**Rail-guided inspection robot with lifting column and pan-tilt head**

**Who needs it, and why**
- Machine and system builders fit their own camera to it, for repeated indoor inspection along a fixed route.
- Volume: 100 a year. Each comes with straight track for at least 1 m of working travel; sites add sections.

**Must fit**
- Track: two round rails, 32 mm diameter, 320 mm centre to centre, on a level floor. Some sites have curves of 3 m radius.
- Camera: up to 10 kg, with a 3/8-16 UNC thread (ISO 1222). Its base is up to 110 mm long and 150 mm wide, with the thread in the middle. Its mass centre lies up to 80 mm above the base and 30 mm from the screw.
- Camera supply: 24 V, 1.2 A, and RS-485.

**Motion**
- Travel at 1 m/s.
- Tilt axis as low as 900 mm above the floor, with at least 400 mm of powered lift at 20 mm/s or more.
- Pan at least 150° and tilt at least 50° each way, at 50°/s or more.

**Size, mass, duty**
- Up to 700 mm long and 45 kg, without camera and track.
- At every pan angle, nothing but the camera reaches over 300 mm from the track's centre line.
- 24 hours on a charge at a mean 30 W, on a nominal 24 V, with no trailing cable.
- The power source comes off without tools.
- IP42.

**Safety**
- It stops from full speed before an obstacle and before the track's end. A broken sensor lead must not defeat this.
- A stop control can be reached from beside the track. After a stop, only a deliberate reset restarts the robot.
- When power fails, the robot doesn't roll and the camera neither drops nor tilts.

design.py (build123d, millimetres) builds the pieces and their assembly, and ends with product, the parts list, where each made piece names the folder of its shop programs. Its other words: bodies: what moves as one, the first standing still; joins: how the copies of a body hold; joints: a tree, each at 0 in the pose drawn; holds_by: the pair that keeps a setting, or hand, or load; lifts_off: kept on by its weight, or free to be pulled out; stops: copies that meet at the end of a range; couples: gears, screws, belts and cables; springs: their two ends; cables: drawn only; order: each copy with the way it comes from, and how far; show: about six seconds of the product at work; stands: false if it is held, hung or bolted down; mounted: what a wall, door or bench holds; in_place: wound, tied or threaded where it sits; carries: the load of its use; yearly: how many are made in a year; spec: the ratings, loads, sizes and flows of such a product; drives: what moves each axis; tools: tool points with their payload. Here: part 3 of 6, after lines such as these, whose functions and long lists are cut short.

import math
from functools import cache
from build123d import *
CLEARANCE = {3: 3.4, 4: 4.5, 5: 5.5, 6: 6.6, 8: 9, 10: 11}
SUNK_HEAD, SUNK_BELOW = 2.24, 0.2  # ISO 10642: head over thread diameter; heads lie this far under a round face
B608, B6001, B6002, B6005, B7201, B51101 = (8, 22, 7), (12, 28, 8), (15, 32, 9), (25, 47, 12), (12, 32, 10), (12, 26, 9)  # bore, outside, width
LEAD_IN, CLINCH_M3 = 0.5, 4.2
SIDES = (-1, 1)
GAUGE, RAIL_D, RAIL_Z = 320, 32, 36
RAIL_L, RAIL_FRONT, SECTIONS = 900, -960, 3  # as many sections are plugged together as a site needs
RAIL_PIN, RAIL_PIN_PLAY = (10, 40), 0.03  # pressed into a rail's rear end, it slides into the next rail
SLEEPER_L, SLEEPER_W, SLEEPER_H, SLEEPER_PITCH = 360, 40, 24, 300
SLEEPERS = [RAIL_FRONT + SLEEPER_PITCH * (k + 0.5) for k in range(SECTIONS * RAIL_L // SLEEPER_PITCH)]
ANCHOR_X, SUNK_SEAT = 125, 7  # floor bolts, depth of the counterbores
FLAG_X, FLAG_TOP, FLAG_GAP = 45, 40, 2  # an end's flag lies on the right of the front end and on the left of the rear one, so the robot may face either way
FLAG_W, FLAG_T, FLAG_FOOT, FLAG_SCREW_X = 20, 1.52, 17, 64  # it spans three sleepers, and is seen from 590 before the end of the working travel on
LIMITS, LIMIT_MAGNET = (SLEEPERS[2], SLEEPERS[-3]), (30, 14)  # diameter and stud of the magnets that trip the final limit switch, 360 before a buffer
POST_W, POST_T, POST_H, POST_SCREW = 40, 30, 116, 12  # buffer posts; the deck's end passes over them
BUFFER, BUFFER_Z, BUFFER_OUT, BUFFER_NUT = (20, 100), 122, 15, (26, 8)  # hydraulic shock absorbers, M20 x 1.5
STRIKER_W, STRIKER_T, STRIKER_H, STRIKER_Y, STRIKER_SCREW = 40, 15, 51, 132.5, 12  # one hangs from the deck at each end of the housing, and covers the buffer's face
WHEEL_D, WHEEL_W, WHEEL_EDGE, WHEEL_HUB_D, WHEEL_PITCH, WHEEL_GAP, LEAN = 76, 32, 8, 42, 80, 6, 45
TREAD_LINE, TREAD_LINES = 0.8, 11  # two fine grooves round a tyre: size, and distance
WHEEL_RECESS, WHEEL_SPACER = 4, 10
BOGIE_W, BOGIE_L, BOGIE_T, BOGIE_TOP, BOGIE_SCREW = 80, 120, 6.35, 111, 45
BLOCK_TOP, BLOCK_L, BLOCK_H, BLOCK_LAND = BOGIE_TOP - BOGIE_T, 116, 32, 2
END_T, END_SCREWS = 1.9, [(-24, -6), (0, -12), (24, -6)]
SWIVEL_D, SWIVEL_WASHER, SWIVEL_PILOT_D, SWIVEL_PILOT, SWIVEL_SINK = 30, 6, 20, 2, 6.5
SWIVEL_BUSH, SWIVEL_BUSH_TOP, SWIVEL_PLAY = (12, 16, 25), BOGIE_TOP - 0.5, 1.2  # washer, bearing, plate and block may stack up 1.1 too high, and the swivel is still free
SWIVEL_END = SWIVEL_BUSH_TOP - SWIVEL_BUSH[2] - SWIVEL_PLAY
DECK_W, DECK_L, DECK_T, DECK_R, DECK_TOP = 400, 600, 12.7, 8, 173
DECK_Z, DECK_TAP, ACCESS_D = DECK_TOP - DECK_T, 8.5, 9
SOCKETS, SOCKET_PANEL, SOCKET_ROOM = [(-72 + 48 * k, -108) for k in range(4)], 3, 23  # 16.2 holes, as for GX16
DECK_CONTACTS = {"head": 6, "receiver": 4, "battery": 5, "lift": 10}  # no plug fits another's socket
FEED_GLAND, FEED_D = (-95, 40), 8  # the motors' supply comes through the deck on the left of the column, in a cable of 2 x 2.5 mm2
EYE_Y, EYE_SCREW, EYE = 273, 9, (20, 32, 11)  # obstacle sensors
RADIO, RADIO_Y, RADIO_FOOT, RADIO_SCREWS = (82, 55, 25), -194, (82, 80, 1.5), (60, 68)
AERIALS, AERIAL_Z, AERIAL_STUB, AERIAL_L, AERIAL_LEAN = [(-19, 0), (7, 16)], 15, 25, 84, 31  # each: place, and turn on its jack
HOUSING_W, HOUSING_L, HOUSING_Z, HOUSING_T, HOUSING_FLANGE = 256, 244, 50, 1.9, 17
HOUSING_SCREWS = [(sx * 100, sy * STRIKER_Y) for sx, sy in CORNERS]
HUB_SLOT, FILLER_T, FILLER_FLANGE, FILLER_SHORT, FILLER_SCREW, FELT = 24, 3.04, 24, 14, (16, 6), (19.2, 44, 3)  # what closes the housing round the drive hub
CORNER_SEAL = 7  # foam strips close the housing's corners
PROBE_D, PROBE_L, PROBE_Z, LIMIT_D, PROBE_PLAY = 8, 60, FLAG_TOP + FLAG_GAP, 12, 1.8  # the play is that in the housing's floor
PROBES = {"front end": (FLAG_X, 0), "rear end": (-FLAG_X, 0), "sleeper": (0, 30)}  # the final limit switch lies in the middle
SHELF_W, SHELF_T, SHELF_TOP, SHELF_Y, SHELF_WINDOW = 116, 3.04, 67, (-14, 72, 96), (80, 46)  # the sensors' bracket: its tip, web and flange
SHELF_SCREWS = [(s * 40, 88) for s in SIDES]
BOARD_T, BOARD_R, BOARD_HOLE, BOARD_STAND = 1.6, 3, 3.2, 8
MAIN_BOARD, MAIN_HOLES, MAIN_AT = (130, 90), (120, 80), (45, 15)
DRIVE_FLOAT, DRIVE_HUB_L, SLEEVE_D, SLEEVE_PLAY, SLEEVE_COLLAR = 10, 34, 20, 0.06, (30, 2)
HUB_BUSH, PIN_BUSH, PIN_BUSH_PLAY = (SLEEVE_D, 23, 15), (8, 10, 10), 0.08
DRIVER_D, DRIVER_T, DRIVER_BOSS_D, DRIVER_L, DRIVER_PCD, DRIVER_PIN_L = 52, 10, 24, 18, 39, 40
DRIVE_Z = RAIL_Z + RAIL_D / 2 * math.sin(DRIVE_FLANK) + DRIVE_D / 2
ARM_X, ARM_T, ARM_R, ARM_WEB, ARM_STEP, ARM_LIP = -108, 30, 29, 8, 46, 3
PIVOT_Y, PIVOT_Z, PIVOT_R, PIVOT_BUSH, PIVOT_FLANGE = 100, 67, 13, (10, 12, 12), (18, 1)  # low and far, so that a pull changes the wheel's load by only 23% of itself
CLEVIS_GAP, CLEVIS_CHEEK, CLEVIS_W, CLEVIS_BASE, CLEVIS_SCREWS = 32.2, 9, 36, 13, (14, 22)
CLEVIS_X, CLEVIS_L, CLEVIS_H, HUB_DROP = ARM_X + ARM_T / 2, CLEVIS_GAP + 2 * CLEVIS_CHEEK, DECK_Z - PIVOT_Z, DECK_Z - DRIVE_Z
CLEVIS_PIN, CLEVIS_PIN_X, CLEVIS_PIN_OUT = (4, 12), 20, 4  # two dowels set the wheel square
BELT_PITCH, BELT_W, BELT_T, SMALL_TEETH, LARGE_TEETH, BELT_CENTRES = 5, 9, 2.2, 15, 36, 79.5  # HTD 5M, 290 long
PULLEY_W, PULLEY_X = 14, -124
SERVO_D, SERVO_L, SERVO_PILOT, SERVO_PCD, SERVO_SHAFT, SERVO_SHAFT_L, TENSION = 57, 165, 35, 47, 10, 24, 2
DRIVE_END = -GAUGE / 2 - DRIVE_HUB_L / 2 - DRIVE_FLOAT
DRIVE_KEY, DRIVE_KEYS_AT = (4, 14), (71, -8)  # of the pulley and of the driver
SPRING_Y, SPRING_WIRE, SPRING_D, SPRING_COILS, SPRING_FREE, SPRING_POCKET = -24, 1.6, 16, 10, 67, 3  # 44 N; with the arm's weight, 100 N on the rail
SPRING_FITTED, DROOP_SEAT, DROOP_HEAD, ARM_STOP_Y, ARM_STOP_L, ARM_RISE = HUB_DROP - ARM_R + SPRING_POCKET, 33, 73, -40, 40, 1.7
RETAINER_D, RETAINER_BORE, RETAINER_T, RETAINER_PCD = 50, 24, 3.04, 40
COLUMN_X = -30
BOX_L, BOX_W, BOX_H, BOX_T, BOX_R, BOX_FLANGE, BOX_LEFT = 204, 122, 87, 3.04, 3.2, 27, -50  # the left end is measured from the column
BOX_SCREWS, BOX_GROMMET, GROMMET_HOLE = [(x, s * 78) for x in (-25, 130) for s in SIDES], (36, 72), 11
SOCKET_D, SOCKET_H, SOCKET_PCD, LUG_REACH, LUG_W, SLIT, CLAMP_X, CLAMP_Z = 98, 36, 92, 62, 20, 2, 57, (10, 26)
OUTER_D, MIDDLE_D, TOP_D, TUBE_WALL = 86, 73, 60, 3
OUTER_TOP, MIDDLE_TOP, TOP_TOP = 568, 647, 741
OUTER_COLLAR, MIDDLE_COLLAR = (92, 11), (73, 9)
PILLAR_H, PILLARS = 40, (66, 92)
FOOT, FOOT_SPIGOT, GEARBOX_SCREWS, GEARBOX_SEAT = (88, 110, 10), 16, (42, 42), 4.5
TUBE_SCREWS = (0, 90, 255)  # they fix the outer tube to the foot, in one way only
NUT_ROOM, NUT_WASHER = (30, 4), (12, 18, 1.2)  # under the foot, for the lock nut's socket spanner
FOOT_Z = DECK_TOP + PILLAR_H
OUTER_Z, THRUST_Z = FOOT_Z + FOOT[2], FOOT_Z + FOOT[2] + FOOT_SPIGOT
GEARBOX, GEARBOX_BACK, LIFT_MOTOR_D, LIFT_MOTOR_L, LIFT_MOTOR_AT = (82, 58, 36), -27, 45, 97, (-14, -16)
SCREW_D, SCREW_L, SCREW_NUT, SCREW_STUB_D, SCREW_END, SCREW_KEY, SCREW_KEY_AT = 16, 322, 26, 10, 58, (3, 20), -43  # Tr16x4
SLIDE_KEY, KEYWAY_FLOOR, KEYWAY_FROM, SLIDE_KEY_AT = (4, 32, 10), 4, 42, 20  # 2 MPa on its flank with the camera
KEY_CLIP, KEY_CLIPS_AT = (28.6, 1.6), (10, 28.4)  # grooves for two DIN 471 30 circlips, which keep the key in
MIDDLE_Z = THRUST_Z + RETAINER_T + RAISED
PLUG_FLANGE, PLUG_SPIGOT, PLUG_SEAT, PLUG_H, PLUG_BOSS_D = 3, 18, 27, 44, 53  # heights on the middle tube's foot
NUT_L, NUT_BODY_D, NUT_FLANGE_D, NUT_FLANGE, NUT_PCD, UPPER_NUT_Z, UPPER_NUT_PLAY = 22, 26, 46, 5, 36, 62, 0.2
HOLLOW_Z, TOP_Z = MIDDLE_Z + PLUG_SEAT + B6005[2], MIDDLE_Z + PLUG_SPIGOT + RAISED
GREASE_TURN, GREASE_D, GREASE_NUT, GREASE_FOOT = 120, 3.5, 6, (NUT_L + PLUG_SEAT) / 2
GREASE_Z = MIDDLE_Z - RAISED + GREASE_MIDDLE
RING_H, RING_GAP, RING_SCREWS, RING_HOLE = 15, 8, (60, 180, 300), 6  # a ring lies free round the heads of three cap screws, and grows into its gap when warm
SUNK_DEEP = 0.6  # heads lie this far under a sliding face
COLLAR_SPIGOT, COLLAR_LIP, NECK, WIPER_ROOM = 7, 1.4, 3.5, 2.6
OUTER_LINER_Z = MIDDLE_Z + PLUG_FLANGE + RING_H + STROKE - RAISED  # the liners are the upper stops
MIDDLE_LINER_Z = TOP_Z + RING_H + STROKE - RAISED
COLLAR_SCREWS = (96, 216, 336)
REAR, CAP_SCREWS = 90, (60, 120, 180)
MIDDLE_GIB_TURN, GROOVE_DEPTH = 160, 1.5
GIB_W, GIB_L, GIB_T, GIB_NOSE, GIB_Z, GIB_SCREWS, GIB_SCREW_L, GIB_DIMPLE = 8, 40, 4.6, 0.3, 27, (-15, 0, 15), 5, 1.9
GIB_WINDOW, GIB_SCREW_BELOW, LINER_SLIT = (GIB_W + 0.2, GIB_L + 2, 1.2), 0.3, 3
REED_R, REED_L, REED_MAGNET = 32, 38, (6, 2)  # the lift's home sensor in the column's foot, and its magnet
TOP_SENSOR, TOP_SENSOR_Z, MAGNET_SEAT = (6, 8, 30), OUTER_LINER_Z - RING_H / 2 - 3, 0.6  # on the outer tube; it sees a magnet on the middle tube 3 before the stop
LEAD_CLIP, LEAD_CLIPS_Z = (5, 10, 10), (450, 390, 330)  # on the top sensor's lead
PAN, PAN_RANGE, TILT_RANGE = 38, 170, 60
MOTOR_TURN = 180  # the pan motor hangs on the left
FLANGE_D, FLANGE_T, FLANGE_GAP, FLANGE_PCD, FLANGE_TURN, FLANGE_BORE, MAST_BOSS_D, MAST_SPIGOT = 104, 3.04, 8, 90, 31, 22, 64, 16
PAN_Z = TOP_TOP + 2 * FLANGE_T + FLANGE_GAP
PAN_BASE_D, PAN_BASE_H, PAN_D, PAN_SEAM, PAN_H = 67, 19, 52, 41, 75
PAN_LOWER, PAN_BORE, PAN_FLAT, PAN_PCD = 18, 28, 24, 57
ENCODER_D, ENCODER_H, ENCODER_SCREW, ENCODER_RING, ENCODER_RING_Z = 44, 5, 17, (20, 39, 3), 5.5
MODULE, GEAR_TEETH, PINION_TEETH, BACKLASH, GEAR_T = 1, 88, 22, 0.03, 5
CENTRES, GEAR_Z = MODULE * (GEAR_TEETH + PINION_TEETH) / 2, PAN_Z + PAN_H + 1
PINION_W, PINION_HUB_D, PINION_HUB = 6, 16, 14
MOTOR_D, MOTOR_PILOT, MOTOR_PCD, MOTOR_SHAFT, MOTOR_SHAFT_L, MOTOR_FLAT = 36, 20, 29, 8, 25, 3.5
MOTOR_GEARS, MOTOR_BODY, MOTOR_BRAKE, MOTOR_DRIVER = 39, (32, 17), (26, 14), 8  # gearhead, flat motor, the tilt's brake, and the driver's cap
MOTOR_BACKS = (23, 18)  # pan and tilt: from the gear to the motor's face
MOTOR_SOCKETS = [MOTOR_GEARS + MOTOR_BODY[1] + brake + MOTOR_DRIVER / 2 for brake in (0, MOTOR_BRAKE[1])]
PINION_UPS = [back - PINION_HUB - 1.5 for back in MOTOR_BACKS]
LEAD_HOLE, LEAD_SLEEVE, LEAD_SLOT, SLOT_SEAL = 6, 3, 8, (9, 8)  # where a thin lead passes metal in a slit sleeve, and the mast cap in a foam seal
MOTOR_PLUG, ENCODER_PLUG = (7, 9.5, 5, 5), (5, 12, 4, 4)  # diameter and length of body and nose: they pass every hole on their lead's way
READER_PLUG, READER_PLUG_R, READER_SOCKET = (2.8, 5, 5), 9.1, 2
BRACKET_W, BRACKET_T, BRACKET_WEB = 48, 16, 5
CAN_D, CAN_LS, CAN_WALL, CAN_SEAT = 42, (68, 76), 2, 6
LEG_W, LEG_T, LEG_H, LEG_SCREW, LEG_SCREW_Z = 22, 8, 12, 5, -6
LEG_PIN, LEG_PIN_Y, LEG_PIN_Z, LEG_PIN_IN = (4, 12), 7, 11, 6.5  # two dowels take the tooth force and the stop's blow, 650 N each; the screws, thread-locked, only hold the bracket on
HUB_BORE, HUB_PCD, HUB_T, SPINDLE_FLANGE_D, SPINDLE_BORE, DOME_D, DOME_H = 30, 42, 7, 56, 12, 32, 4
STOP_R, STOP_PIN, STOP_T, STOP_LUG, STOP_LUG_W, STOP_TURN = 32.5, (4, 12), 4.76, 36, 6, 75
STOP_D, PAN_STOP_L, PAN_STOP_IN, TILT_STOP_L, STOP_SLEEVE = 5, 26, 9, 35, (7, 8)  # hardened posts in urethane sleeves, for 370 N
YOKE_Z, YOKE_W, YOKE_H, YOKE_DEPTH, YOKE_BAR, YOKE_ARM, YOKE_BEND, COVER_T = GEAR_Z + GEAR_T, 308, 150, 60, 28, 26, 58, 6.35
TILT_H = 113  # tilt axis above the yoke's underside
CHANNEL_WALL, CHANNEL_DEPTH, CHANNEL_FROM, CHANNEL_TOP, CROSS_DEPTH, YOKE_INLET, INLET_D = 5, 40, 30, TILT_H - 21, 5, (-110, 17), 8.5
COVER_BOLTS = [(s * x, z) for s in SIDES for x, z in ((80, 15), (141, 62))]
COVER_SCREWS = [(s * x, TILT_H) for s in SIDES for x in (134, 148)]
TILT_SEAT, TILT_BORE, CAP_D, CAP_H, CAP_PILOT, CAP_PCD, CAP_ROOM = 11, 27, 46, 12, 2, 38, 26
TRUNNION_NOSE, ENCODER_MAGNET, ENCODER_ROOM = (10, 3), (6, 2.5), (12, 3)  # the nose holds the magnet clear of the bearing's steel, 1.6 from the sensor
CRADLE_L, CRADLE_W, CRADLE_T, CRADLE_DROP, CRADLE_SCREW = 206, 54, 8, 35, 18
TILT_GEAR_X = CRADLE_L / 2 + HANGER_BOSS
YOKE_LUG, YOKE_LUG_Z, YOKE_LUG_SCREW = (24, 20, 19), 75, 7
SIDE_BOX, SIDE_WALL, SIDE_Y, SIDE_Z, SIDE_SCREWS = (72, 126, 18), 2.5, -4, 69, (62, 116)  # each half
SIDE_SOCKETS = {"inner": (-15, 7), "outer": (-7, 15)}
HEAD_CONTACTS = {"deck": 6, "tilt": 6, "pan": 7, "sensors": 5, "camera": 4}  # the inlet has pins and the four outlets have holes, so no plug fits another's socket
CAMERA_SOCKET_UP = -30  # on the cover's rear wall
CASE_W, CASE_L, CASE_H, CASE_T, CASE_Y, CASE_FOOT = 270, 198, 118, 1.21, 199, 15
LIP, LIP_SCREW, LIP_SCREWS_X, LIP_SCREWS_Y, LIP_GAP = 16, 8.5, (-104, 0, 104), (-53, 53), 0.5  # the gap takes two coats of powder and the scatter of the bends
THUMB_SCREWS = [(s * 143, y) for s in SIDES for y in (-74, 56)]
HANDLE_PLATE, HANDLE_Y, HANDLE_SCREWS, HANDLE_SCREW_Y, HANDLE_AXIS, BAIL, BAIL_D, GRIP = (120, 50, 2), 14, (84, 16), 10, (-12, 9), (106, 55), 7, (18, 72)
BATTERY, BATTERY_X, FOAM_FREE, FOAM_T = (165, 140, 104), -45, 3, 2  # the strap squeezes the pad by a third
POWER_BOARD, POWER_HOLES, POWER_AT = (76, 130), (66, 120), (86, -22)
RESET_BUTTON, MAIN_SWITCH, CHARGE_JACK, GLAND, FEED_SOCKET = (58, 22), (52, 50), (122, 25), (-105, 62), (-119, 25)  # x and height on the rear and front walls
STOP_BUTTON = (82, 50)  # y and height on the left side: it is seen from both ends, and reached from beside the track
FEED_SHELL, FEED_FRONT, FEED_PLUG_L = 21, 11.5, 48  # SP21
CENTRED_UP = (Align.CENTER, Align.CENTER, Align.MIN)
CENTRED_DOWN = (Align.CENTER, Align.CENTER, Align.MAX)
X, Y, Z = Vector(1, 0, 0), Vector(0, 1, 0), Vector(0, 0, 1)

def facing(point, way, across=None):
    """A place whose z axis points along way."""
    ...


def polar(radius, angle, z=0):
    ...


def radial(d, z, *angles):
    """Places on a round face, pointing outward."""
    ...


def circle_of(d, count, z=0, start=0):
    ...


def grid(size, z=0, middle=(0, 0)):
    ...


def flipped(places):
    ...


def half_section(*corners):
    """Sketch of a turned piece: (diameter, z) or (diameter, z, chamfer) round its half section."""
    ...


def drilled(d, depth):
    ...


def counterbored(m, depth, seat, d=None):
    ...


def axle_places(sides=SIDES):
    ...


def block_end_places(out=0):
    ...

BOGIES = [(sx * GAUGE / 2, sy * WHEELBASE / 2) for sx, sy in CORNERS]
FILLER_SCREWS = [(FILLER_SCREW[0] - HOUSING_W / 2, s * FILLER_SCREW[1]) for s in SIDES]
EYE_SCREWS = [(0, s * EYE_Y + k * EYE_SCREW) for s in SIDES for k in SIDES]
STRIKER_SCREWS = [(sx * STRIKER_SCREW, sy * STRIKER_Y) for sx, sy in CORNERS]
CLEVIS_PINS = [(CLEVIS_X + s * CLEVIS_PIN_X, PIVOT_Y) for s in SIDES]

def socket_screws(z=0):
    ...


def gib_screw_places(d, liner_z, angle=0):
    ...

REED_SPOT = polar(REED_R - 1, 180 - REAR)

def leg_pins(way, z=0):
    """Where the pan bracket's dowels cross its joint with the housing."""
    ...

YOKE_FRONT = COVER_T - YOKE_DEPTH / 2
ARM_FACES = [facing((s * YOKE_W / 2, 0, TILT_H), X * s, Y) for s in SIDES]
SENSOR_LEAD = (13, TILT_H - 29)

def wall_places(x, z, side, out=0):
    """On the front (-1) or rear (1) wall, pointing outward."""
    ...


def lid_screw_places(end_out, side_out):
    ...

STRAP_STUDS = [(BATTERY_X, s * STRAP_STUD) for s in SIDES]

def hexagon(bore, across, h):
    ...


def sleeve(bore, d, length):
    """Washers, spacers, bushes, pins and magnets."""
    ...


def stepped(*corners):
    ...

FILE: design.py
def grommet(bore, hole, panel, lip=1.5):
    rim, edge = hole + 2 * lip, [0.3] if bore else []
    return stepped((bore, -lip, *edge), (rim, -lip, 0.6), (rim, 0), (hole, 0), (hole, panel), (rim, panel), (rim, panel + lip, 0.6), (bore, panel + lip, *edge))


def lead_sleeve(bore=3, d=LEAD_HOLE, length=LEAD_SLEEVE):
    """Pushed into its hole, from z = 0."""
    return stepped((bore, -length), (d + 0.06, -length, 0.3), (d + 0.06, 0), (bore, 0))


def small_plug(size):
    """Its nose enters the socket at z = 0, and its soft body seals the hole in front of it."""
    d, length, nose_d, nose = size
    return stepped((0, -nose), (nose_d - 0.05, -nose, 0.3), (nose_d - 0.05, 0), (d + 0.06, 0, 0.3), (d + 0.06, length, 0.3), (3, length), (3, length - 4), (0, length - 4))


def reader_plug():
    with BuildPart() as plug:
        Box(READER_PLUG[0] + 0.04, READER_PLUG[1] + 0.04, READER_PLUG[2], align=CENTRED_DOWN)
    return plug.part


def wheel_tyre():
    with BuildPart() as tyre:
        with BuildSketch(Plane.XZ) as section:
            with Locations((WHEEL_HUB_D / 2, 0)):
                Rectangle((WHEEL_D - WHEEL_HUB_D) / 2, WHEEL_W, align=(Align.MIN, Align.MIN))
            fillet(section.vertices().group_by(Axis.X)[-1], WHEEL_EDGE)
            with Locations(*[(WHEEL_D / 2, (WHEEL_W + s * TREAD_LINES) / 2) for s in SIDES]):
                Rectangle(TREAD_LINE, TREAD_LINE, rotation=45, mode=Mode.SUBTRACT)
        revolve(axis=Axis.Z)
    return tyre.part


def wheel_hub():
    d, low, high, w = B608[1] - 0.01, WHEEL_RECESS + B608[2], WHEEL_W - WHEEL_RECESS - B608[2], WHEEL_W
    return stepped((WHEEL_HUB_D, 0), (WHEEL_HUB_D, w), (35, w), (d, w - WHEEL_RECESS), (d, high), (18.5, high), (18.5, low), (d, low), (d, WHEEL_RECESS), (35, 0))


def flatted_shaft(d, length, flat, inside=10):
    with BuildPart() as shaft:
        revolve(half_section((0, -inside), (d, -inside), (d, length, LEAD_IN), (0, length)), Axis.Z)
        with Locations((flat, 0, 5)):
            Box(d, d, length, align=(Align.MIN, Align.CENTER, Align.MIN), mode=Mode.SUBTRACT)
    return shaft.part


def round_motor(d, length, gears, pilot, pcd, m, shaft):
    """Gearhead, motor, and the cap of brake and encoder; the face lies on z = 0."""
    cap = -0.78 * length
    with BuildPart() as case:
        revolve(half_section((0, -length), (d - 1, -length, 1), (d - 1, cap), (d - 2, cap), (d - 2, -gears), (d, -gears), (d, 0, LEAD_IN), (pilot, 0), (pilot, 2), (shaft + 0.06, 2), (shaft + 0.06, -10.1), (0, -10.1)), Axis.Z)
        with Locations(*circle_of(pcd, 4, start=45)):
            drilled(m, 10)
    return case.part


def pulley_d(teeth):
    return teeth * BELT_PITCH / math.pi - 1.14


def pulley(teeth, bore, hub):
    d = pulley_d(teeth)
    with BuildPart() as wheel:
        with BuildSketch():
            Circle(d / 2)
            with PolarLocations(d / 2 - 0.5, teeth):
                Circle(1.55, mode=Mode.SUBTRACT)
        extrude(amount=PULLEY_W)
        with Locations((0, 0, 0), (0, 0, PULLEY_W - 1.5)):  # flanges
            Cylinder(d / 2 + 3, 1.5, align=CENTRED_UP)
        if hub:
            Cylinder(7.75, PULLEY_W + hub, align=CENTRED_UP)
        with BuildSketch():
            Circle(bore / 2 + 0.015)
            if hub:
                Rectangle(bore / 2 + 1.6, DRIVE_KEY[0], align=(Align.MIN, Align.CENTER))
            else:
                with Locations((bore / 2 - 0.985, 0)):
                    Rectangle(2, bore, align=(Align.MIN, Align.CENTER), mode=Mode.SUBTRACT)
        extrude(amount=PULLEY_W + hub, mode=Mode.SUBTRACT)
    return wheel.part


def belt():
    large, small = pulley_d(LARGE_TEETH) / 2, pulley_d(SMALL_TEETH) / 2
    lean = 180 - math.degrees(math.acos((large - small) / BELT_CENTRES))
    with BuildPart() as band:
        with BuildSketch():
            for grow, mode in ((BELT_T, Mode.ADD), (0, Mode.SUBTRACT)):
                a, b = [polar(large + grow, t) for t in (lean, 0, -lean)], [polar(small + grow, t) - X * BELT_CENTRES for t in (-lean, 180, lean)]
                make_face([Edge.make_three_point_arc(*a), Edge.make_line(a[2], b[0]), Edge.make_three_point_arc(*b), Edge.make_line(b[2], a[0])], mode=mode)
        extrude(amount=BELT_W)
    return band.part


def lift_motor():
    with BuildPart() as case:
        with BuildSketch():
            with Locations((GEARBOX_BACK, 0)):
                RectangleRounded(*GEARBOX[:2], 4, align=(Align.MIN, Align.CENTER))
            Circle(10, mode=Mode.SUBTRACT)
        extrude(amount=-GEARBOX[2])
        with Locations((0, 0, -GEARBOX[2] / 2)):  # room of the worm wheel
            Cylinder(18.5, 12.2, mode=Mode.SUBTRACT)
        with Locations(facing((GEARBOX_BACK + GEARBOX[0] - 4, *LIFT_MOTOR_AT), X)):
            add(stepped((0, 0), (LIFT_MOTOR_D, 0, 1), (LIFT_MOTOR_D, LIFT_MOTOR_L - 12), (38, LIFT_MOTOR_L - 12), (38, LIFT_MOTOR_L, 1), (0, LIFT_MOTOR_L)))
        with Locations(*flipped(grid(GEARBOX_SCREWS, -GEARBOX[2]))):
            counterbored(4, GEARBOX[2], GEARBOX_SEAT)
    return case.part


def lift_output():
    with BuildPart() as output:
        with Locations((0, 0, -GEARBOX[2] / 2)):
            Cylinder(9.97, GEARBOX[2])
            Cylinder(18, 12)
        with BuildSketch():
            Circle(SCREW_STUB_D / 2)
            Rectangle(SCREW_STUB_D / 2 + 1.4, SCREW_KEY[0], align=(Align.MIN, Align.CENTER))
        extrude(amount=-GEARBOX[2], mode=Mode.SUBTRACT)
    return output.part


def holed_block(size, d, holes):
    with BuildPart() as block:
        with BuildSketch():
            RectangleRounded(*size[:2], 1.5)
            with Locations(*holes):
                Circle(d / 2, mode=Mode.SUBTRACT)
        extrude(amount=size[2])
    return block.part


def obstacle_sensor():
    with BuildPart() as eye:
        add(holed_block(EYE, 4, [(0, s * EYE_SCREW) for s in SIDES]))
        with Locations(*[facing((s * 4.2, EYE[1] / 2, EYE[2] / 2), Y) for s in SIDES]):  # lenses
            drilled(6, 1)
    return eye.part


def ring_reader():
    with BuildPart() as reader:
        add(sleeve(14, ENCODER_D, ENCODER_H))
        with Locations(*circle_of(2 * ENCODER_SCREW, 2, ENCODER_H, 90)):
            drilled(3, ENCODER_H)
        with Locations((READER_PLUG_R, 0)):
            Box(*READER_PLUG[:2], READER_SOCKET, align=CENTRED_UP, mode=Mode.SUBTRACT)
    return reader.part


def tilt_encoder():
    d, h = CAP_ROOM - 0.1, CAP_H - 4
    with BuildPart() as encoder:
        revolve(half_section((ENCODER_ROOM[0], 0), (d, 0), (d, h), (0, h), (0, ENCODER_ROOM[1]), ENCODER_ROOM), Axis.Z)
        with Locations(*radial(CAP_ROOM, h / 2, 0)):
            drilled(*ENCODER_PLUG[2:])
    return encoder.part


def contacts(d, count, play=0):
    """Sketch of a round connector's pins."""
    with BuildSketch(Plane.XY.offset(1)) as pins:
        with PolarLocations(d / 4, count, 180 / count):
            Circle(((3 if d == FEED_SHELL else 1) + play) / 2)
    return pins.sketch


def round_socket(d, front, count, outlet=False):
    """From the back of its panel; an outlet has holes for pins."""
    with BuildPart() as socket:
        revolve(half_section((0, -11), (d / 2, -11), (d / 2, -7), (d - 1, -7), (d - 1, -2), (d + 3, -2), (d + 3, 0), (d, 0), (d, front, 0.4), (d - 2.8, front), (d - 2.8, 1), (0, 1)), Axis.Z)
        with Locations((d / 2 - 1.2, 0, 1)):  # key
            Cylinder(0.8, 6, align=CENTRED_UP)
        if outlet:
            extrude(contacts(d, count, 0.1), -6.5, mode=Mode.SUBTRACT)
        else:
            extrude(contacts(d, count), 6)
    return socket.part


def round_plug(d, front, count, length, cable, outlet=False):
    ring, neck = front + 3.5, cable + 3.5
    with BuildPart() as plug:
        revolve(half_section((0, 1), (d - 3.1, 1), (d - 3.1, front + 0.2), (d, front + 0.2), (d, 5.5), (d + 3, 5.5, 0.4), (d + 3, ring, 0.4), (d - 2, ring), (d - 2, ring + 1), (d, ring + 1),
                             (d, length - 11), (neck, length - 8), (neck, length), (0, length)), Axis.Z)
        with Locations((0, 0, length - 3.5)):  # cable clamp
            Box(d + 1, 5, 5)
        with Locations(*circle_of(d + 3, 16, ring)):
            drilled(0.9, ring)
        with Locations((0, 0, length)):
            drilled(cable, length - ring)
        with Locations((d / 2 - 1.2, 0, 7.5)):  # keyway
            drilled(1.7, 6.5)
        if outlet:
            extrude(contacts(d, count), -6)
        else:
            extrude(contacts(d, count, 0.1), 6.5, mode=Mode.SUBTRACT)
    return plug.part


def deck_socket(name):
    return round_socket(16, 11.5, DECK_CONTACTS[name])


def deck_plug(name):
    return round_plug(16, 11.5, DECK_CONTACTS[name], 40, 7)


def head_socket(name):
    return round_socket(12, 10, HEAD_CONTACTS[name], outlet=name != "deck")


def head_plug(name, cable=5):
    return round_plug(12, 10, HEAD_CONTACTS[name], 36, cable, outlet=name != "deck")


def receiver():
    with BuildPart() as radio:
        with BuildSketch():
            RectangleRounded(*RADIO_FOOT[:2], 3)
            with GridLocations(*RADIO_SCREWS, 2, 2):
                Circle(CLEARANCE[3] / 2, mode=Mode.SUBTRACT)
        extrude(amount=RADIO_FOOT[2])
        Box(*RADIO, align=CENTRED_UP)
        fillet(radio.edges().filter_by(Axis.X).group_by(Axis.Z)[-1], 3)
        with Locations(*[facing((-RADIO[0] / 2, y, AERIAL_Z), -X) for y, _ in AERIALS]):  # SMA jacks
            Cylinder(3.175, 6, align=CENTRED_UP)
        with Locations(facing((RADIO[0] / 2, -5, 12), X, Y)):  # D-sub socket
            Box(17, 8, 6, align=CENTRED_DOWN, mode=Mode.SUBTRACT)
    return radio.part


def aerial():
    with BuildPart() as rod:
        revolve(half_section((6.35, 0), (9.5, 0), (9.5, 9), (8, 9), (8, AERIAL_STUB), (0, AERIAL_STUB), (0, 6.5), (6.35, 6.5)), Axis.Z)
        with Locations((0, 0, AERIAL_STUB)):
            Sphere(5.2)
        with Locations(Pos(0, 0, AERIAL_STUB) * Rot(0, 90 - AERIAL_LEAN, 0)):
            add(stepped((0, 0), (9, 0), (9, 24), (7, AERIAL_L, 1.5), (0, AERIAL_L)))
    return rod.part


def receiver_plug():
    with BuildPart() as plug:
        with BuildSketch(Plane.XZ):
            Polygon((-16, 0), (16, 0), (16, 12), (6, 24), (-6, 24), (-16, 12), align=None)
        extrude(amount=7, both=True)
        Box(17, 8, 6, align=CENTRED_DOWN)
    return plug.part


def battery():
    with BuildPart() as pack:
        Box(*BATTERY, align=CENTRED_UP)
        fillet(pack.edges(), 4)
    return pack.part


def rocker_switch():
    with BuildPart() as switch:
        Box(21, 15, 2, align=CENTRED_UP)
        Box(19, 12.7, 11, align=CENTRED_DOWN)
        Box(7.8, 4.8, 17.1, align=CENTRED_DOWN)
        with BuildSketch(Plane.XZ):
            Polygon((-8.3, 2), (8.3, 2), (8.3, 5), (-8.3, 3), align=None)
        extrude(amount=5, both=True)
        with Locations((0, 0, -CASE_T - 0.05)):  # catches
            Box(20.2, 6, 3, align=CENTRED_DOWN)
    return switch.part


def handle_plate():
    y, z = HANDLE_AXIS
    with BuildPart() as plate:
        with BuildSketch():
            RectangleRounded(*HANDLE_PLATE[:2], 5)
            with Locations(*grid(HANDLE_SCREWS, 0, (0, HANDLE_SCREW_Y))):
                Circle(2.7, mode=Mode.SUBTRACT)
        extrude(amount=HANDLE_PLATE[2])
        with BuildSketch(Plane.YZ):  # the barrel that the bail turns in
            with Locations((y, z)):
                Circle(6)
                Rectangle(12, z, align=(Align.CENTER, Align.MAX))
                Circle(BAIL_D / 2 + 0.1, mode=Mode.SUBTRACT)
        extrude(amount=BAIL[0] / 2 - 6.2, both=True)
        with Locations(*[(s * BAIL[0] / 2, y - BAIL_D / 2 - 1.05) for s in SIDES]):  # stops for the raised bail
            Box(8, 2, z + 8, align=CENTRED_UP)
    return plate.part


def handle_bail():
    with BuildPart() as bail:
        with BuildLine() as path:
            FilletPolyline((1, 0), (BAIL[0] / 2, 0), (BAIL[0] / 2, BAIL[1]), (-BAIL[0] / 2, BAIL[1]), (-BAIL[0] / 2, 0), (-1, 0), radius=6)
        with BuildSketch(Plane.YZ.offset(1)):
            Circle(BAIL_D / 2)
        sweep(path=path.line)
    return bail.part

def head_motor(brake=False):
    """Gearhead, flat motor, brake, and the driver's cap with its socket; the face lies on z = 0."""
    body, socket, cap_d, bore = -MOTOR_GEARS - MOTOR_BODY[1], -MOTOR_SOCKETS[brake], MOTOR_D - 1, MOTOR_SHAFT + 0.06
    cap, end = socket + MOTOR_DRIVER / 2, socket - MOTOR_DRIVER / 2
    waist = [(MOTOR_BRAKE[0], cap), (MOTOR_BRAKE[0], body)] if brake else []
    with BuildPart() as motor:
        revolve(half_section((0, end), (cap_d, end, 1), (cap_d, cap), *waist, (MOTOR_BODY[0], body), (MOTOR_BODY[0], -MOTOR_GEARS), (MOTOR_D, -MOTOR_GEARS), (MOTOR_D, 0, LEAD_IN),
                             (MOTOR_PILOT, 0), (MOTOR_PILOT, 2), (bore, 2), (bore, -10.1), (0, -10.1)), Axis.Z)
        with Locations(*circle_of(MOTOR_PCD, 4, start=45)):
            drilled(3, 10)
        with Locations(*radial(cap_d, socket, 180)):
            drilled(*MOTOR_PLUG[2:])
    return motor.part


def clinch_nut():
    return stepped((3, -0.9), (CLINCH_M3, -0.9), (CLINCH_M3, 0), (6.3, 0), (6.3, 1.5), (3, 1.5))


def cable_gland(m, cable, across, dome, h):
    with BuildPart() as gland:
        add(hexagon(cable, across, 3.5))
        revolve(half_section((cable, -8), (m, -8), (m, 5.5), (dome, 5.5), (dome, h - 5), (m, h), (cable, h)), Axis.Z)
    return gland.part


# ================================================================ where the pieces stand
BOGIE = [Pos(x, y, BLOCK_TOP) for x, y in BOGIES]
AXLE = [bogie * axle for bogie in BOGIE for axle in axle_places()]
AXLE_BEARINGS = (WHEEL_GAP + WHEEL_RECESS, WHEEL_GAP + WHEEL_RECESS + B608[2] + WHEEL_SPACER)
AXLE_END = AXLE_BEARINGS[1] + B608[2]
RAILS = [facing((s * GAUGE / 2, RAIL_FRONT + k * RAIL_L, RAIL_Z), Y, -Z) for k in range(SECTIONS) for s in SIDES]
FLAGS = [Pos(0, y) for y in SLEEPERS[1:-1] if y not in LIMITS]
END_FLAGS = [facing((0, y, SLEEPER_H), Z, X * s) for y, s in ((SLEEPERS[3], 1), (SLEEPERS[-4], -1))]
POSTS = [facing((0, y, SLEEPER_H), Z, X * s) for y, s in ((SLEEPERS[0], 1), (SLEEPERS[-1], -1))]
BUFFERS = [post * facing((0, POST_T / 2 + BUFFER_OUT, BUFFER_Z - SLEEPER_H), Y, Z) for post in POSTS]
ARM, DRIVE = facing((ARM_X, 0, DRIVE_Z), X, Y), facing((DRIVE_END, 0, DRIVE_Z), X, Y)
DRIVE_WHEEL = DRIVE * Pos(0, 0, DRIVE_HUB_L / 2 + DRIVE_FLOAT)
SERVO = ARM * Pos(-BELT_CENTRES, 0, ARM_WEB) * Rot(180, 0, 0)
PIVOT, SPRING_SEAT = facing((CLEVIS_X, PIVOT_Y, PIVOT_Z), X, Y), DRIVE_Z + ARM_R - SPRING_POCKET
COLUMN = Pos(COLUMN_X, 0)
KEYED, MAST = COLUMN * Rot(0, 0, REAR), COLUMN * Rot(0, 0, MOTOR_TURN)
MIDDLE_GUIDE = COLUMN * Rot(0, 0, MIDDLE_GIB_TURN)
OUTER, MIDDLE, TOP = COLUMN * Pos(0, 0, OUTER_Z), KEYED * Pos(0, 0, MIDDLE_Z + PLUG_FLANGE), MIDDLE_GUIDE * Pos(0, 0, TOP_Z)
OUTER_MOUTH, MIDDLE_MOUTH = COLUMN * Pos(0, 0, OUTER_TOP), KEYED * Pos(0, 0, MIDDLE_TOP)
GREASE_PORT = COLUMN * radial(OUTER_D, GREASE_Z, GREASE_TURN)[0]
BOX_ENDS = [facing((COLUMN_X + x, 0, DECK_TOP), X, Y) for x in (BOX_LEFT, BOX_LEFT + BOX_L - BOX_T)]
REED = COLUMN * Pos(-REED_R, 0, THRUST_Z)
HEAD = COLUMN * Pos(0, 0, YOKE_Z) * Rot(0, 0, PAN)
TILT = HEAD * Pos(0, 0, TILT_H)
HUBS = [TILT * facing((s * CRADLE_L / 2, 0, 0), X * s, Y * s) for s in SIDES]
CAPS = [HEAD * face for face in ARM_FACES]
# pan and tilt have the same drive: its frame lies on the gear's face, with x toward the motor
GEARED = [MAST * Pos(0, 0, GEAR_Z), TILT * facing((-TILT_GEAR_X - GEAR_T, 0, 0), X, Y)]
GEAR_TURNS, LEAD_TURNS = [PAN - MOTOR_TURN, 0], [0, 90]
BRACKETS = [frame * Pos(0, 0, BRACKET_WEB - BRACKET_T - back) for frame, back in zip(GEARED, MOTOR_BACKS)]
MOTORS = [frame * Pos(CENTRES, 0, -back) for frame, back in zip(GEARED, MOTOR_BACKS)]
SHAFTS = [motor * Rot(0, 0, 180 + 180 / PINION_TEETH + (-turn % (360 / GEAR_TEETH)) * GEAR_TEETH / PINION_TEETH) for motor, turn in zip(MOTORS, GEAR_TURNS)]
PAN_STOP, TILT_STOP = BRACKETS[0] * Pos(STOP_R, 0, BRACKET_T - PAN_STOP_IN), TILT * facing((YOKE_W / 2 - TILT_STOP_L, 0, STOP_R), X)
CANS = [bracket * Pos(CENTRES, 0, CAN_SEAT - length) * Rot(0, 0, turn) for bracket, length, turn in zip(BRACKETS, CAN_LS, LEAD_TURNS)]
MOTOR_PLUGS = [motor * radial(MOTOR_D - 1, -socket, 180 + turn)[0] for motor, socket, turn in zip(MOTORS, MOTOR_SOCKETS, LEAD_TURNS)]
SIDE_X = -YOKE_W / 2 - YOKE_LUG[2]
SIDE = [HEAD * facing((SIDE_X, SIDE_Y, SIDE_Z), -X, -Y), HEAD * facing((SIDE_X - 2 * SIDE_BOX[2], SIDE_Y, SIDE_Z), X, Y)]
HEAD_SOCKETS = [half * facing((s * y, SIDE_WALL - SIDE_BOX[1] / 2, (SIDE_BOX[2] + SIDE_WALL) / 2), -Y, X) for half, s, row in zip(SIDE, SIDES, SIDE_SOCKETS.values()) for y in row]
HEAD_SOCKETS += [SIDE[1] * facing((SIDE_BOX[0] / 2 - SIDE_WALL, CAMERA_SOCKET_UP, (SIDE_BOX[2] + SIDE_WALL) / 2), X, Y)]
DECK_SOCKETS = [Pos(x, y, DECK_TOP - SOCKET_PANEL) for x, y in SOCKETS]
MAIN = facing((*MAIN_AT, DECK_Z - BOARD_STAND), -Z, X)
CASE = Pos(0, CASE_Y, DECK_TOP)
STOP, FEED = CASE * facing((-CASE_W / 2, *STOP_BUTTON), -X, Z), CASE * wall_places(*FEED_SOCKET, -1, -CASE_T)
HANDLE = CASE * Pos(0, HANDLE_Y, CASE_H)
BAIL_AXIS = HANDLE * Pos(0, *HANDLE_AXIS)
RECEIVER = Pos(0, RADIO_Y, DECK_TOP)


def up(frames, *heights):
    """Places along the z axis of each frame."""
    return [frame * Pos(0, 0, z) for frame in (frames if isinstance(frames, list) else [frames]) for z in heights]


def within(frames, places):
    return [frame * place for frame in (frames if isinstance(frames, list) else [frames]) for place in places]


PLACES = {
    # track
    "Rail": RAILS,
    "Rail pin": up(RAILS, RAIL_L - RAIL_PIN[1] / 2),
    "Sleeper": [Pos(0, y) for y in SLEEPERS],
    "Rail screw": flipped(Pos(s * GAUGE / 2, y, SUNK_SEAT) for y in SLEEPERS for s in SIDES),
    "Buffer post": POSTS,
    "Buffer post screw": within(POSTS, flipped(Pos(s * POST_SCREW, 0, SUNK_SEAT - SLEEPER_H) for s in SIDES)),
    "Track buffer": BUFFERS,
    "Buffer rod": BUFFERS,
    "Buffer nut": up(BUFFERS, -BUFFER_OUT) + flipped(up(BUFFERS, -BUFFER_OUT - POST_T)),
    "Limit magnet": [Pos(0, y, SLEEPER_H) for y in LIMITS],
    "Track flag": up(FLAGS, FLAG_TOP - 5.3),
    "Track flag nut": up(FLAGS, SLEEPER_H),
    "End flag": END_FLAGS,
    "End flag screw": within(END_FLAGS, [Pos(FLAG_SCREW_X, k * SLEEPER_PITCH, FLAG_T) for k in (-1, 0, 1)]),
    # chassis
    "Deck": [Pos(0, 0, DECK_Z)],
    "Swivel post": up(BOGIE, BOGIE_T),
    "Swivel post screw, thread lock": up(BOGIE, DECK_TOP - SWIVEL_SINK - BLOCK_TOP),
    "Thrust washer": up(BOGIE, BOGIE_T + B51101[2]),
    "Thrust bearing shaft washer": up(BOGIE, BOGIE_T + B51101[2] - 2.7),
    "Swivel end washer": up(BOGIE, SWIVEL_END - BLOCK_TOP - 1.6),
    "Swivel end screw, thread lock": flipped(up(BOGIE, SWIVEL_END - BLOCK_TOP - 1.6)),
    "Obstacle sensor": [facing((0, s * EYE_Y, DECK_Z - EYE[2]), Z, X * s) for s in SIDES],
    "Obstacle sensor screw": [Pos(*p, DECK_TOP) for p in EYE_SCREWS],
    "Deck socket, head": [DECK_SOCKETS[0]],
    "Deck socket, receiver": [DECK_SOCKETS[1]],
    "Deck socket, battery": [DECK_SOCKETS[2]],
    "Deck socket, lift": [DECK_SOCKETS[3]],
    "Deck socket nut": up(DECK_SOCKETS, SOCKET_PANEL),
    "Deck plug, head": [DECK_SOCKETS[0]],
    "Deck plug, receiver": [DECK_SOCKETS[1]],
    "Deck plug, battery": [DECK_SOCKETS[2]],
    "Deck plug, lift": [DECK_SOCKETS[3]],
    "Feed gland": [Pos(*FEED_GLAND, DECK_TOP)],
    "Main board": [MAIN],
    "Main board standoff": within(MAIN, grid(MAIN_HOLES, -BOARD_STAND)),
    "Main board screw": within(MAIN, grid(MAIN_HOLES, BOARD_T)),
    "Drive housing": [Pos(0, 0, HOUSING_Z)],
    "Drive housing screw": flipped(Pos(*p, DECK_Z - HOUSING_T) for p in HOUSING_SCREWS),
    "Corner seal": grid([side - 2 * HOUSING_T - CORNER_SEAL for side in (HOUSING_W, HOUSING_L)], HOUSING_Z + HOUSING_T),
    "Slot filler": [Pos(-HOUSING_W / 2, 0, DECK_Z)],
    "Slot filler screw": flipped(Pos(*p, DECK_Z - FILLER_T) for p in FILLER_SCREWS),
    "Striker": [Pos(0, s * STRIKER_Y, DECK_Z - HOUSING_T) for s in SIDES],
    "Striker screw": flipped(Pos(*p, DECK_Z - HOUSING_T - STRIKER_H) for p in STRIKER_SCREWS),
    "Sensor bracket": [Pos(0, 0, DECK_Z)],
    "Sensor bracket screw": flipped(Pos(*p, DECK_Z - SHELF_T) for p in SHELF_SCREWS),
    "Track sensor": flipped(Pos(*p, PROBE_Z) for p in PROBES.values()),
    "Track sensor nut": [Pos(*p, SHELF_TOP) for p in PROBES.values()] + flipped(Pos(*p, SHELF_TOP - SHELF_T) for p in PROBES.values()),
    "Final limit switch": flipped([Pos(0, 0, PROBE_Z)]),
    "Limit switch nut": [Pos(0, 0, SHELF_TOP), *flipped([Pos(0, 0, SHELF_TOP - SHELF_T)])],
    "Clevis": [Pos(CLEVIS_X, PIVOT_Y, DECK_Z)],
    "Clevis pin": [Pos(*p, DECK_Z + CLEVIS_PIN_OUT - CLEVIS_PIN[1]) for p in CLEVIS_PINS],
    "Clevis screw": flipped(grid(CLEVIS_SCREWS, DECK_Z - CLEVIS_BASE, (CLEVIS_X, PIVOT_Y))),
    "Pivot pin": up(PIVOT, CLEVIS_L / 2),
    "Pivot clip": up(PIVOT, -CLEVIS_L / 2 - 1.25),
    "Arm spring": [Pos(CLEVIS_X, SPRING_Y, SPRING_SEAT)],
    "Arm stop": flipped([Pos(CLEVIS_X, ARM_STOP_Y, DECK_Z)]),
    "Droop bolt, thread lock": flipped([Pos(CLEVIS_X, SPRING_Y, DECK_Z - DROOP_HEAD)]),
    "Pillar": within(COLUMN, grid(PILLARS, DECK_TOP)),
    "Column foot": up(COLUMN, FOOT_Z),
    "Column foot screw": within(COLUMN, grid(PILLARS, OUTER_Z)),
    "Lift bearing outer ring": up(COLUMN, THRUST_Z - 2 * B7201[2], THRUST_Z - B7201[2]),
    "Lift bearing retainer": up(COLUMN, THRUST_Z),
    "Lift retainer screw": within(COLUMN, circle_of(RETAINER_PCD, 3, THRUST_Z + RETAINER_T)),
    "Lift motor": up(COLUMN, FOOT_Z),
    "Lift motor screw": within(COLUMN, flipped(grid(GEARBOX_SCREWS, FOOT_Z - GEARBOX[2] + GEARBOX_SEAT))),
    "Lift home sensor, thread lock": [REED],
    "Lift top sensor": up(KEYED, TOP_SENSOR_Z),
    "Lead clip": up(KEYED, *LEAD_CLIPS_Z),
    "Column box": up(COLUMN, DECK_TOP),
    "Box end": BOX_ENDS,
    "Box grommet": [BOX_ENDS[1] * Pos(BOX_GROMMET)],
    "Sensor grommet": [BOX_ENDS[0] * Pos(BOX_GROMMET)],
    "Column box screw": [COLUMN * Pos(*p, DECK_TOP + BOX_T) for p in BOX_SCREWS],
    "Column socket": up(COLUMN, DECK_TOP + BOX_H),
    "Socket screw": within(COLUMN, flipped(socket_screws(DECK_TOP + BOX_H - BOX_T))),
    "Socket clamp screw": [COLUMN * facing((CLAMP_X, -LUG_W / 2, DECK_TOP + BOX_H + z), -Y) for z in CLAMP_Z],
    "Outer tube": [OUTER],
    "Outer tube screw": within(OUTER, radial(OUTER_D - 2 * SUNK_BELOW, FOOT_SPIGOT / 2, *TUBE_SCREWS)),
    "Grease plug washer": [GREASE_PORT],
    "Grease plug": up(GREASE_PORT, 0.5),
    "Outer gib": [KEYED * Pos(MIDDLE_D / 2 - GROOVE_DEPTH, 0, OUTER_LINER_Z + GIB_Z)],
    "Outer gib screw, thread lock": within(KEYED, gib_screw_places(OUTER_D - 2 * GIB_SCREW_BELOW, OUTER_LINER_Z)),
    "Outer liner": up(KEYED, OUTER_LINER_Z),
    "Outer wiper": [OUTER_MOUTH],
    "Outer collar": [OUTER_MOUTH],
    "Outer collar screw": within(OUTER_MOUTH, radial(OUTER_COLLAR[0], -COLLAR_SPIGOT / 2, *COLLAR_SCREWS)),
    "Receiver": [RECEIVER],
    "Receiver screw, thread lock": within(RECEIVER, grid(RADIO_SCREWS, RADIO_FOOT[2])),
    "Aerial": [RECEIVER * facing((-RADIO[0] / 2, y, AERIAL_Z), -X, Z) * Rot(0, 0, turn) for y, turn in AERIALS],
    "Receiver plug": [RECEIVER * facing((RADIO[0] / 2, -5, 12), X, Y)],
    "Power case": [CASE],
    "Case side": [CASE * facing(((CASE_W - CASE_T) / 2, 0, 0), X, Y)],
    "Button side": [CASE * facing(((CASE_T - CASE_W) / 2, 0, 0), X, Y)],
    "Case clinch nut": within(CASE, flipped(lid_screw_places(-CASE_T, 0)[0])),
    "Power board standoff": within(CASE, grid(POWER_HOLES, 0, POWER_AT)),
    "Strap stud": [CASE * Pos(p) for p in STRAP_STUDS],
    "Power board": [CASE * Pos(*POWER_AT, BOARD_STAND)],
    "Power board screw": within(CASE, grid(POWER_HOLES, BOARD_STAND + BOARD_T, POWER_AT)),
    "Battery pad": [CASE * Pos(BATTERY_X, 0, CASE_T)],
    "Battery": [CASE * Pos(BATTERY_X, 0, CASE_T + FOAM_T)],
    "Battery strap": [CASE * Pos(BATTERY_X, 0, CASE_T)],
    "Strap nut": [CASE * Pos(*p, 2 * CASE_T) for p in STRAP_STUDS],
    "Stop button": [STOP],
    "Stop button nut": flipped(up(STOP, -CASE_T)),
    "Reset button": [CASE * wall_places(*RESET_BUTTON, 1)],
    "Reset button nut": flipped([CASE * wall_places(*RESET_BUTTON, 1, -CASE_T)]),
    "Main switch": [CASE * wall_places(*MAIN_SWITCH, 1)],
    "Charging socket": [CASE * wall_places(*CHARGE_JACK, 1)],
    "Charging socket nut": flipped([CASE * wall_places(*CHARGE_JACK, 1, -CASE_T)]),
    "Cable gland": [CASE * wall_places(*GLAND, -1)],
    "Gland nut": flipped([CASE * wall_places(*GLAND, -1, -CASE_T)]),
    "Feed socket": [FEED],
    "Feed socket nut": up(FEED, CASE_T),
    "Feed plug": [FEED],
    "Power lid": [CASE],
    "Lid angle": [CASE * facing((s * (CASE_W / 2 - CASE_T - LIP_GAP), 0, CASE_H - CASE_T), Z, X * s) for s in SIDES],
    "Lid gasket": up(CASE, CASE_H - CASE_T - FOAM_FREE),
    "Lid clinch nut": within(CASE, flipped(lid_screw_places(0, -2 * CASE_T - LIP_GAP)[1])),
    "Lid screw, thread lock": within(CASE, sum(lid_screw_places(CASE_T + LIP_GAP, 0), [])),
    "Handle plate": [HANDLE],
    "Handle screw": within(HANDLE, grid(HANDLE_SCREWS, HANDLE_PLATE[2], (0, HANDLE_SCREW_Y))),
    "Handle nut": within(HANDLE, flipped(grid(HANDLE_SCREWS, -CASE_T, (0, HANDLE_SCREW_Y)))),
    "Thumb screw": [CASE * Pos(*p, CASE_T) for p in THUMB_SCREWS],
    # handle
    "Handle bail": [BAIL_AXIS],
    "Handle grip": [BAIL_AXIS * facing((-GRIP[1] / 2, BAIL[1], 0), X)],
    # bogies
    "Bogie block": BOGIE,
    "Swivel bush": up(BOGIE, SWIVEL_BUSH_TOP - SWIVEL_BUSH[2] - BLOCK_TOP),
    "Bogie plate": BOGIE,
    "Bogie plate screw": within(BOGIE, [Pos(0, s * BOGIE_SCREW, BOGIE_T) for s in SIDES]),
    "Bogie end": within(BOGIE, [facing((0, s * (BLOCK_L + END_T) / 2, 0), -Y, X) for s in SIDES]),
    "Bogie end screw": within(BOGIE, block_end_places(END_T)),
    "Thrust bearing race": up(BOGIE, BOGIE_T),
    "Axle spacer": up(AXLE, 0),
    "Wheel bearing inner ring": up(AXLE, *AXLE_BEARINGS),
    "Wheel spacer": up(AXLE, AXLE_BEARINGS[0] + B608[2]),
    "Axle washer": up(AXLE, AXLE_END),
    "Axle bolt, thread lock": up(AXLE, AXLE_END + WHEEL_RECESS),
    # wheels
    "Wheel tyre": up(AXLE, WHEEL_GAP),
    "Wheel hub": up(AXLE, WHEEL_GAP),
    "Wheel bearing outer ring": up(AXLE, *AXLE_BEARINGS),
    # drive arm
    "Drive arm": [ARM],
    "Pivot bush": up([PIVOT, *flipped([PIVOT])], ARM_T / 2),
    "Drive bearing outer ring": up(ARM, ARM_LIP, ARM_T - B6001[2]),
    "Bearing spacer": up(ARM, ARM_LIP + B6001[2]),
    "Drive bearing retainer": up(ARM, ARM_T),
    "Drive retainer screw": within(ARM, circle_of(RETAINER_PCD, 3, ARM_T + RETAINER_T)),
    "Travel motor": [SERVO * Rot(0, 0, 45)],
    "Travel motor screw, thread lock": within(SERVO, circle_of(SERVO_PCD, 4, ARM_WEB)),
    "Drive belt": up(ARM, PULLEY_X - ARM_X + (PULLEY_W - BELT_W) / 2),
    # travel rotor
    "Travel motor shaft": [SERVO],
    "Motor pulley": up(SERVO, SERVO_SHAFT_L - PULLEY_W),
    # drive wheel
    "Drive shaft": [DRIVE],
    "Drive bearing inner ring": up(ARM, ARM_LIP, ARM_T - B6001[2]),
    "Shaft spacer": up(ARM, ARM_LIP + B6001[2]),
    "Drive key": [DRIVE * Pos(B6001[0] / 2 - 2.5, 0, at) for at in DRIVE_KEYS_AT],
    "Wheel pulley": up(ARM, PULLEY_X - ARM_X),
    "Drive sleeve": [DRIVE],
    "Driver": [DRIVE],
    "Driver pin": within(DRIVE, circle_of(DRIVER_PCD, 2, -DRIVER_T, 90)),
    "Drive hub": [DRIVE_WHEEL],
    "Hub bush": up([DRIVE_WHEEL, *flipped([DRIVE_WHEEL])], DRIVE_HUB_L / 2 - HUB_BUSH[2]),
    "Pin bush": within(DRIVE_WHEEL, flipped(circle_of(DRIVER_PCD, 2, PIN_BUSH[2] - DRIVE_HUB_L / 2, 90))),
    "Drive tread": [DRIVE_WHEEL],
    "Hub felt ring": up(DRIVE, -HOUSING_W / 2 - DRIVE_END - FELT[2]),
    "Drive end washer": up(DRIVE, -DRIVER_L - 1.5),
    "Drive end screw, thread lock": flipped(up(DRIVE, -DRIVER_L - 1.5)),
    # lift screw
    "Lift screw": up(COLUMN, THRUST_Z),
    "Lift bearing inner ring": up(COLUMN, THRUST_Z - 2 * B7201[2], THRUST_Z - B7201[2]),
    "Lift support washer": up(COLUMN, THRUST_Z - 2 * B7201[2] - NUT_WASHER[2]),
    "Lift lock nut, thread lock": flipped(up(COLUMN, THRUST_Z - 2 * B7201[2] - NUT_WASHER[2])),
    "Lift key": [COLUMN * Pos(SCREW_STUB_D / 2 - 1.8, 0, THRUST_Z + SCREW_KEY_AT)],
    "Lift motor output": up(COLUMN, FOOT_Z),
    # middle stage
    "Middle foot": up(KEYED, MIDDLE_Z),
    "Lower nut": up(KEYED, MIDDLE_Z),
    "Lower nut screw, thread lock": within(KEYED, flipped(circle_of(NUT_PCD, 3, MIDDLE_Z + SUNK_BELOW))),
    "Lift home magnet": [KEYED * Pos(0, 0, MIDDLE_Z) * Pos(REED_SPOT)],
    "Stage bearing outer ring": up(KEYED, MIDDLE_Z + PLUG_SEAT),
    "Stage bearing circlip": up(KEYED, HOLLOW_Z),
    "Middle tube": [MIDDLE],
    "Middle ring": [MIDDLE],
    "Middle ring screw": within(MIDDLE, radial(MIDDLE_D, RING_H / 2, *RING_SCREWS)),
    "Lift top magnet": within(MIDDLE, radial(MIDDLE_D - 2 * MAGNET_SEAT, RING_H / 2, 0)),
    "Middle gib": [MIDDLE_GUIDE * Pos(TOP_D / 2 - GROOVE_DEPTH, 0, MIDDLE_LINER_Z + GIB_Z)],
    "Middle gib screw, thread lock": within(MIDDLE_GUIDE, gib_screw_places(MIDDLE_D - 2 * GIB_SCREW_BELOW, MIDDLE_LINER_Z)),
    "Middle liner": up(MIDDLE_GUIDE, MIDDLE_LINER_Z),
    "Middle wiper": up(MIDDLE_MOUTH, MIDDLE_COLLAR[1] - COLLAR_LIP - WIPER_ROOM),
    "Middle collar": [MIDDLE_MOUTH],
    # hollow screw
    "Hollow screw": up(COLUMN, HOLLOW_Z),
    "Slide key": [COLUMN * facing((KEY_CLIP[0] / 2 - SLIDE_KEY[2], 0, HOLLOW_Z + SLIDE_KEY_AT), X, Z)],
    "Key circlip": up(COLUMN * Rot(0, 0, 180), *(HOLLOW_Z + z for z in KEY_CLIPS_AT)),
    "Stage bearing inner ring": up(COLUMN, MIDDLE_Z + PLUG_SEAT),
    "Hollow screw circlip": up(COLUMN, MIDDLE_Z + PLUG_SEAT - 1.2),
    # top stage
    "Top tube": [TOP],
    "Top ring": [TOP],
    "Top ring screw": within(TOP, radial(TOP_D, RING_H / 2, *RING_SCREWS)),
    "Upper nut": up(TOP, UPPER_NUT_Z),
    "Upper nut screw": within(TOP, radial(TOP_D - 2 * SUNK_DEEP, UPPER_NUT_Z + NUT_L / 2, *RING_SCREWS)),
    "Mast cap": up(MAST, TOP_TOP),
    "Mast cap screw": within(COLUMN, radial(TOP_D - 2 * SUNK_BELOW, TOP_TOP - MAST_SPIGOT / 2, *CAP_SCREWS)),
    "Slot seal": [MAST * facing((MAST_BOSS_D / 4, 0, TOP_TOP + FLANGE_T + FLANGE_GAP / 2), X, Y)],
    "Flange spacer": within(MAST, circle_of(FLANGE_PCD, 4, TOP_TOP + FLANGE_T, FLANGE_TURN)),
    "Head flange": up(MAST, PAN_Z - FLANGE_T),
    "Flange bolt": within(MAST, circle_of(FLANGE_PCD, 4, PAN_Z, FLANGE_TURN)),
    "Flange nut": within(MAST, flipped(circle_of(FLANGE_PCD, 4, TOP_TOP, FLANGE_TURN))),
    "Pan housing": up(MAST, PAN_Z),
    "Pan housing screw": within(MAST, flipped(circle_of(PAN_PCD, 6, PAN_Z - FLANGE_T, 30))),
    "Pan bearing outer ring": up(MAST, PAN_Z + PAN_LOWER, PAN_Z + PAN_H - B6005[2]),
    "Pan encoder reader": up(MAST, PAN_Z),
    "Pan encoder screw": within(MAST, flipped(circle_of(2 * ENCODER_SCREW, 2, PAN_Z - FLANGE_T, 90))),
    "Pan encoder plug": [MAST * Pos(READER_PLUG_R, 0, PAN_Z + READER_SOCKET)],
    "Pan bracket": BRACKETS[:1],
    "Pan bracket pin": up(within(BRACKETS[0], leg_pins(X)), -LEG_PIN_IN),
    "Pan bracket screw": within(BRACKETS[0], [facing((PAN_FLAT + LEG_T, s * LEG_SCREW, LEG_SCREW_Z), X) for s in SIDES]),
    "Pan stop": [PAN_STOP],
    "Pan stop sleeve": up(PAN_STOP, PAN_STOP_L - STOP_SLEEVE[1] - 0.5),
    "Pan motor": MOTORS[:1],
    "Pan motor screw": within(MOTORS[0], circle_of(MOTOR_PCD, 4, BRACKET_WEB, 45)),
    "Pan motor can": CANS[:1],
    "Pan motor plug": MOTOR_PLUGS[:1],
    "Pan can screw": [BRACKETS[0] * facing((CENTRES + BRACKET_W / 2, 0, CAN_SEAT / 2), X)],
    # pan rotor
    "Pan motor shaft": SHAFTS[:1],
    "Pan pinion": up(SHAFTS[0], PINION_UPS[0]),
    "Pan pinion screw, thread lock": within(SHAFTS[0], radial(2 * MOTOR_FLAT + 10, PINION_UPS[0] + PINION_HUB / 2, 0)),
    # yoke
    "Yoke": [HEAD],
    "Yoke cover": [HEAD * facing((0, YOKE_FRONT, 0), -Y, X)],
    "Yoke bolt": [HEAD * facing((x, -YOKE_DEPTH / 2, z), -Y) for x, z in COVER_BOLTS],
    "Yoke cover screw": [HEAD * facing((x, -YOKE_DEPTH / 2, z), -Y) for x, z in COVER_SCREWS],
    "Yoke lead sleeve": [HEAD * facing((YOKE_W / 2, *SENSOR_LEAD), X)],
    "Yoke inlet sleeve": [HEAD * facing((YOKE_INLET[0], YOKE_DEPTH / 2, YOKE_INLET[1]), Y)],
    "Pan spindle": up(HEAD, PAN_Z - YOKE_Z),

    "Spindle screw, thread lock": within(HEAD, circle_of(HUB_PCD, 4, YOKE_BAR + HUB_T, 45)),
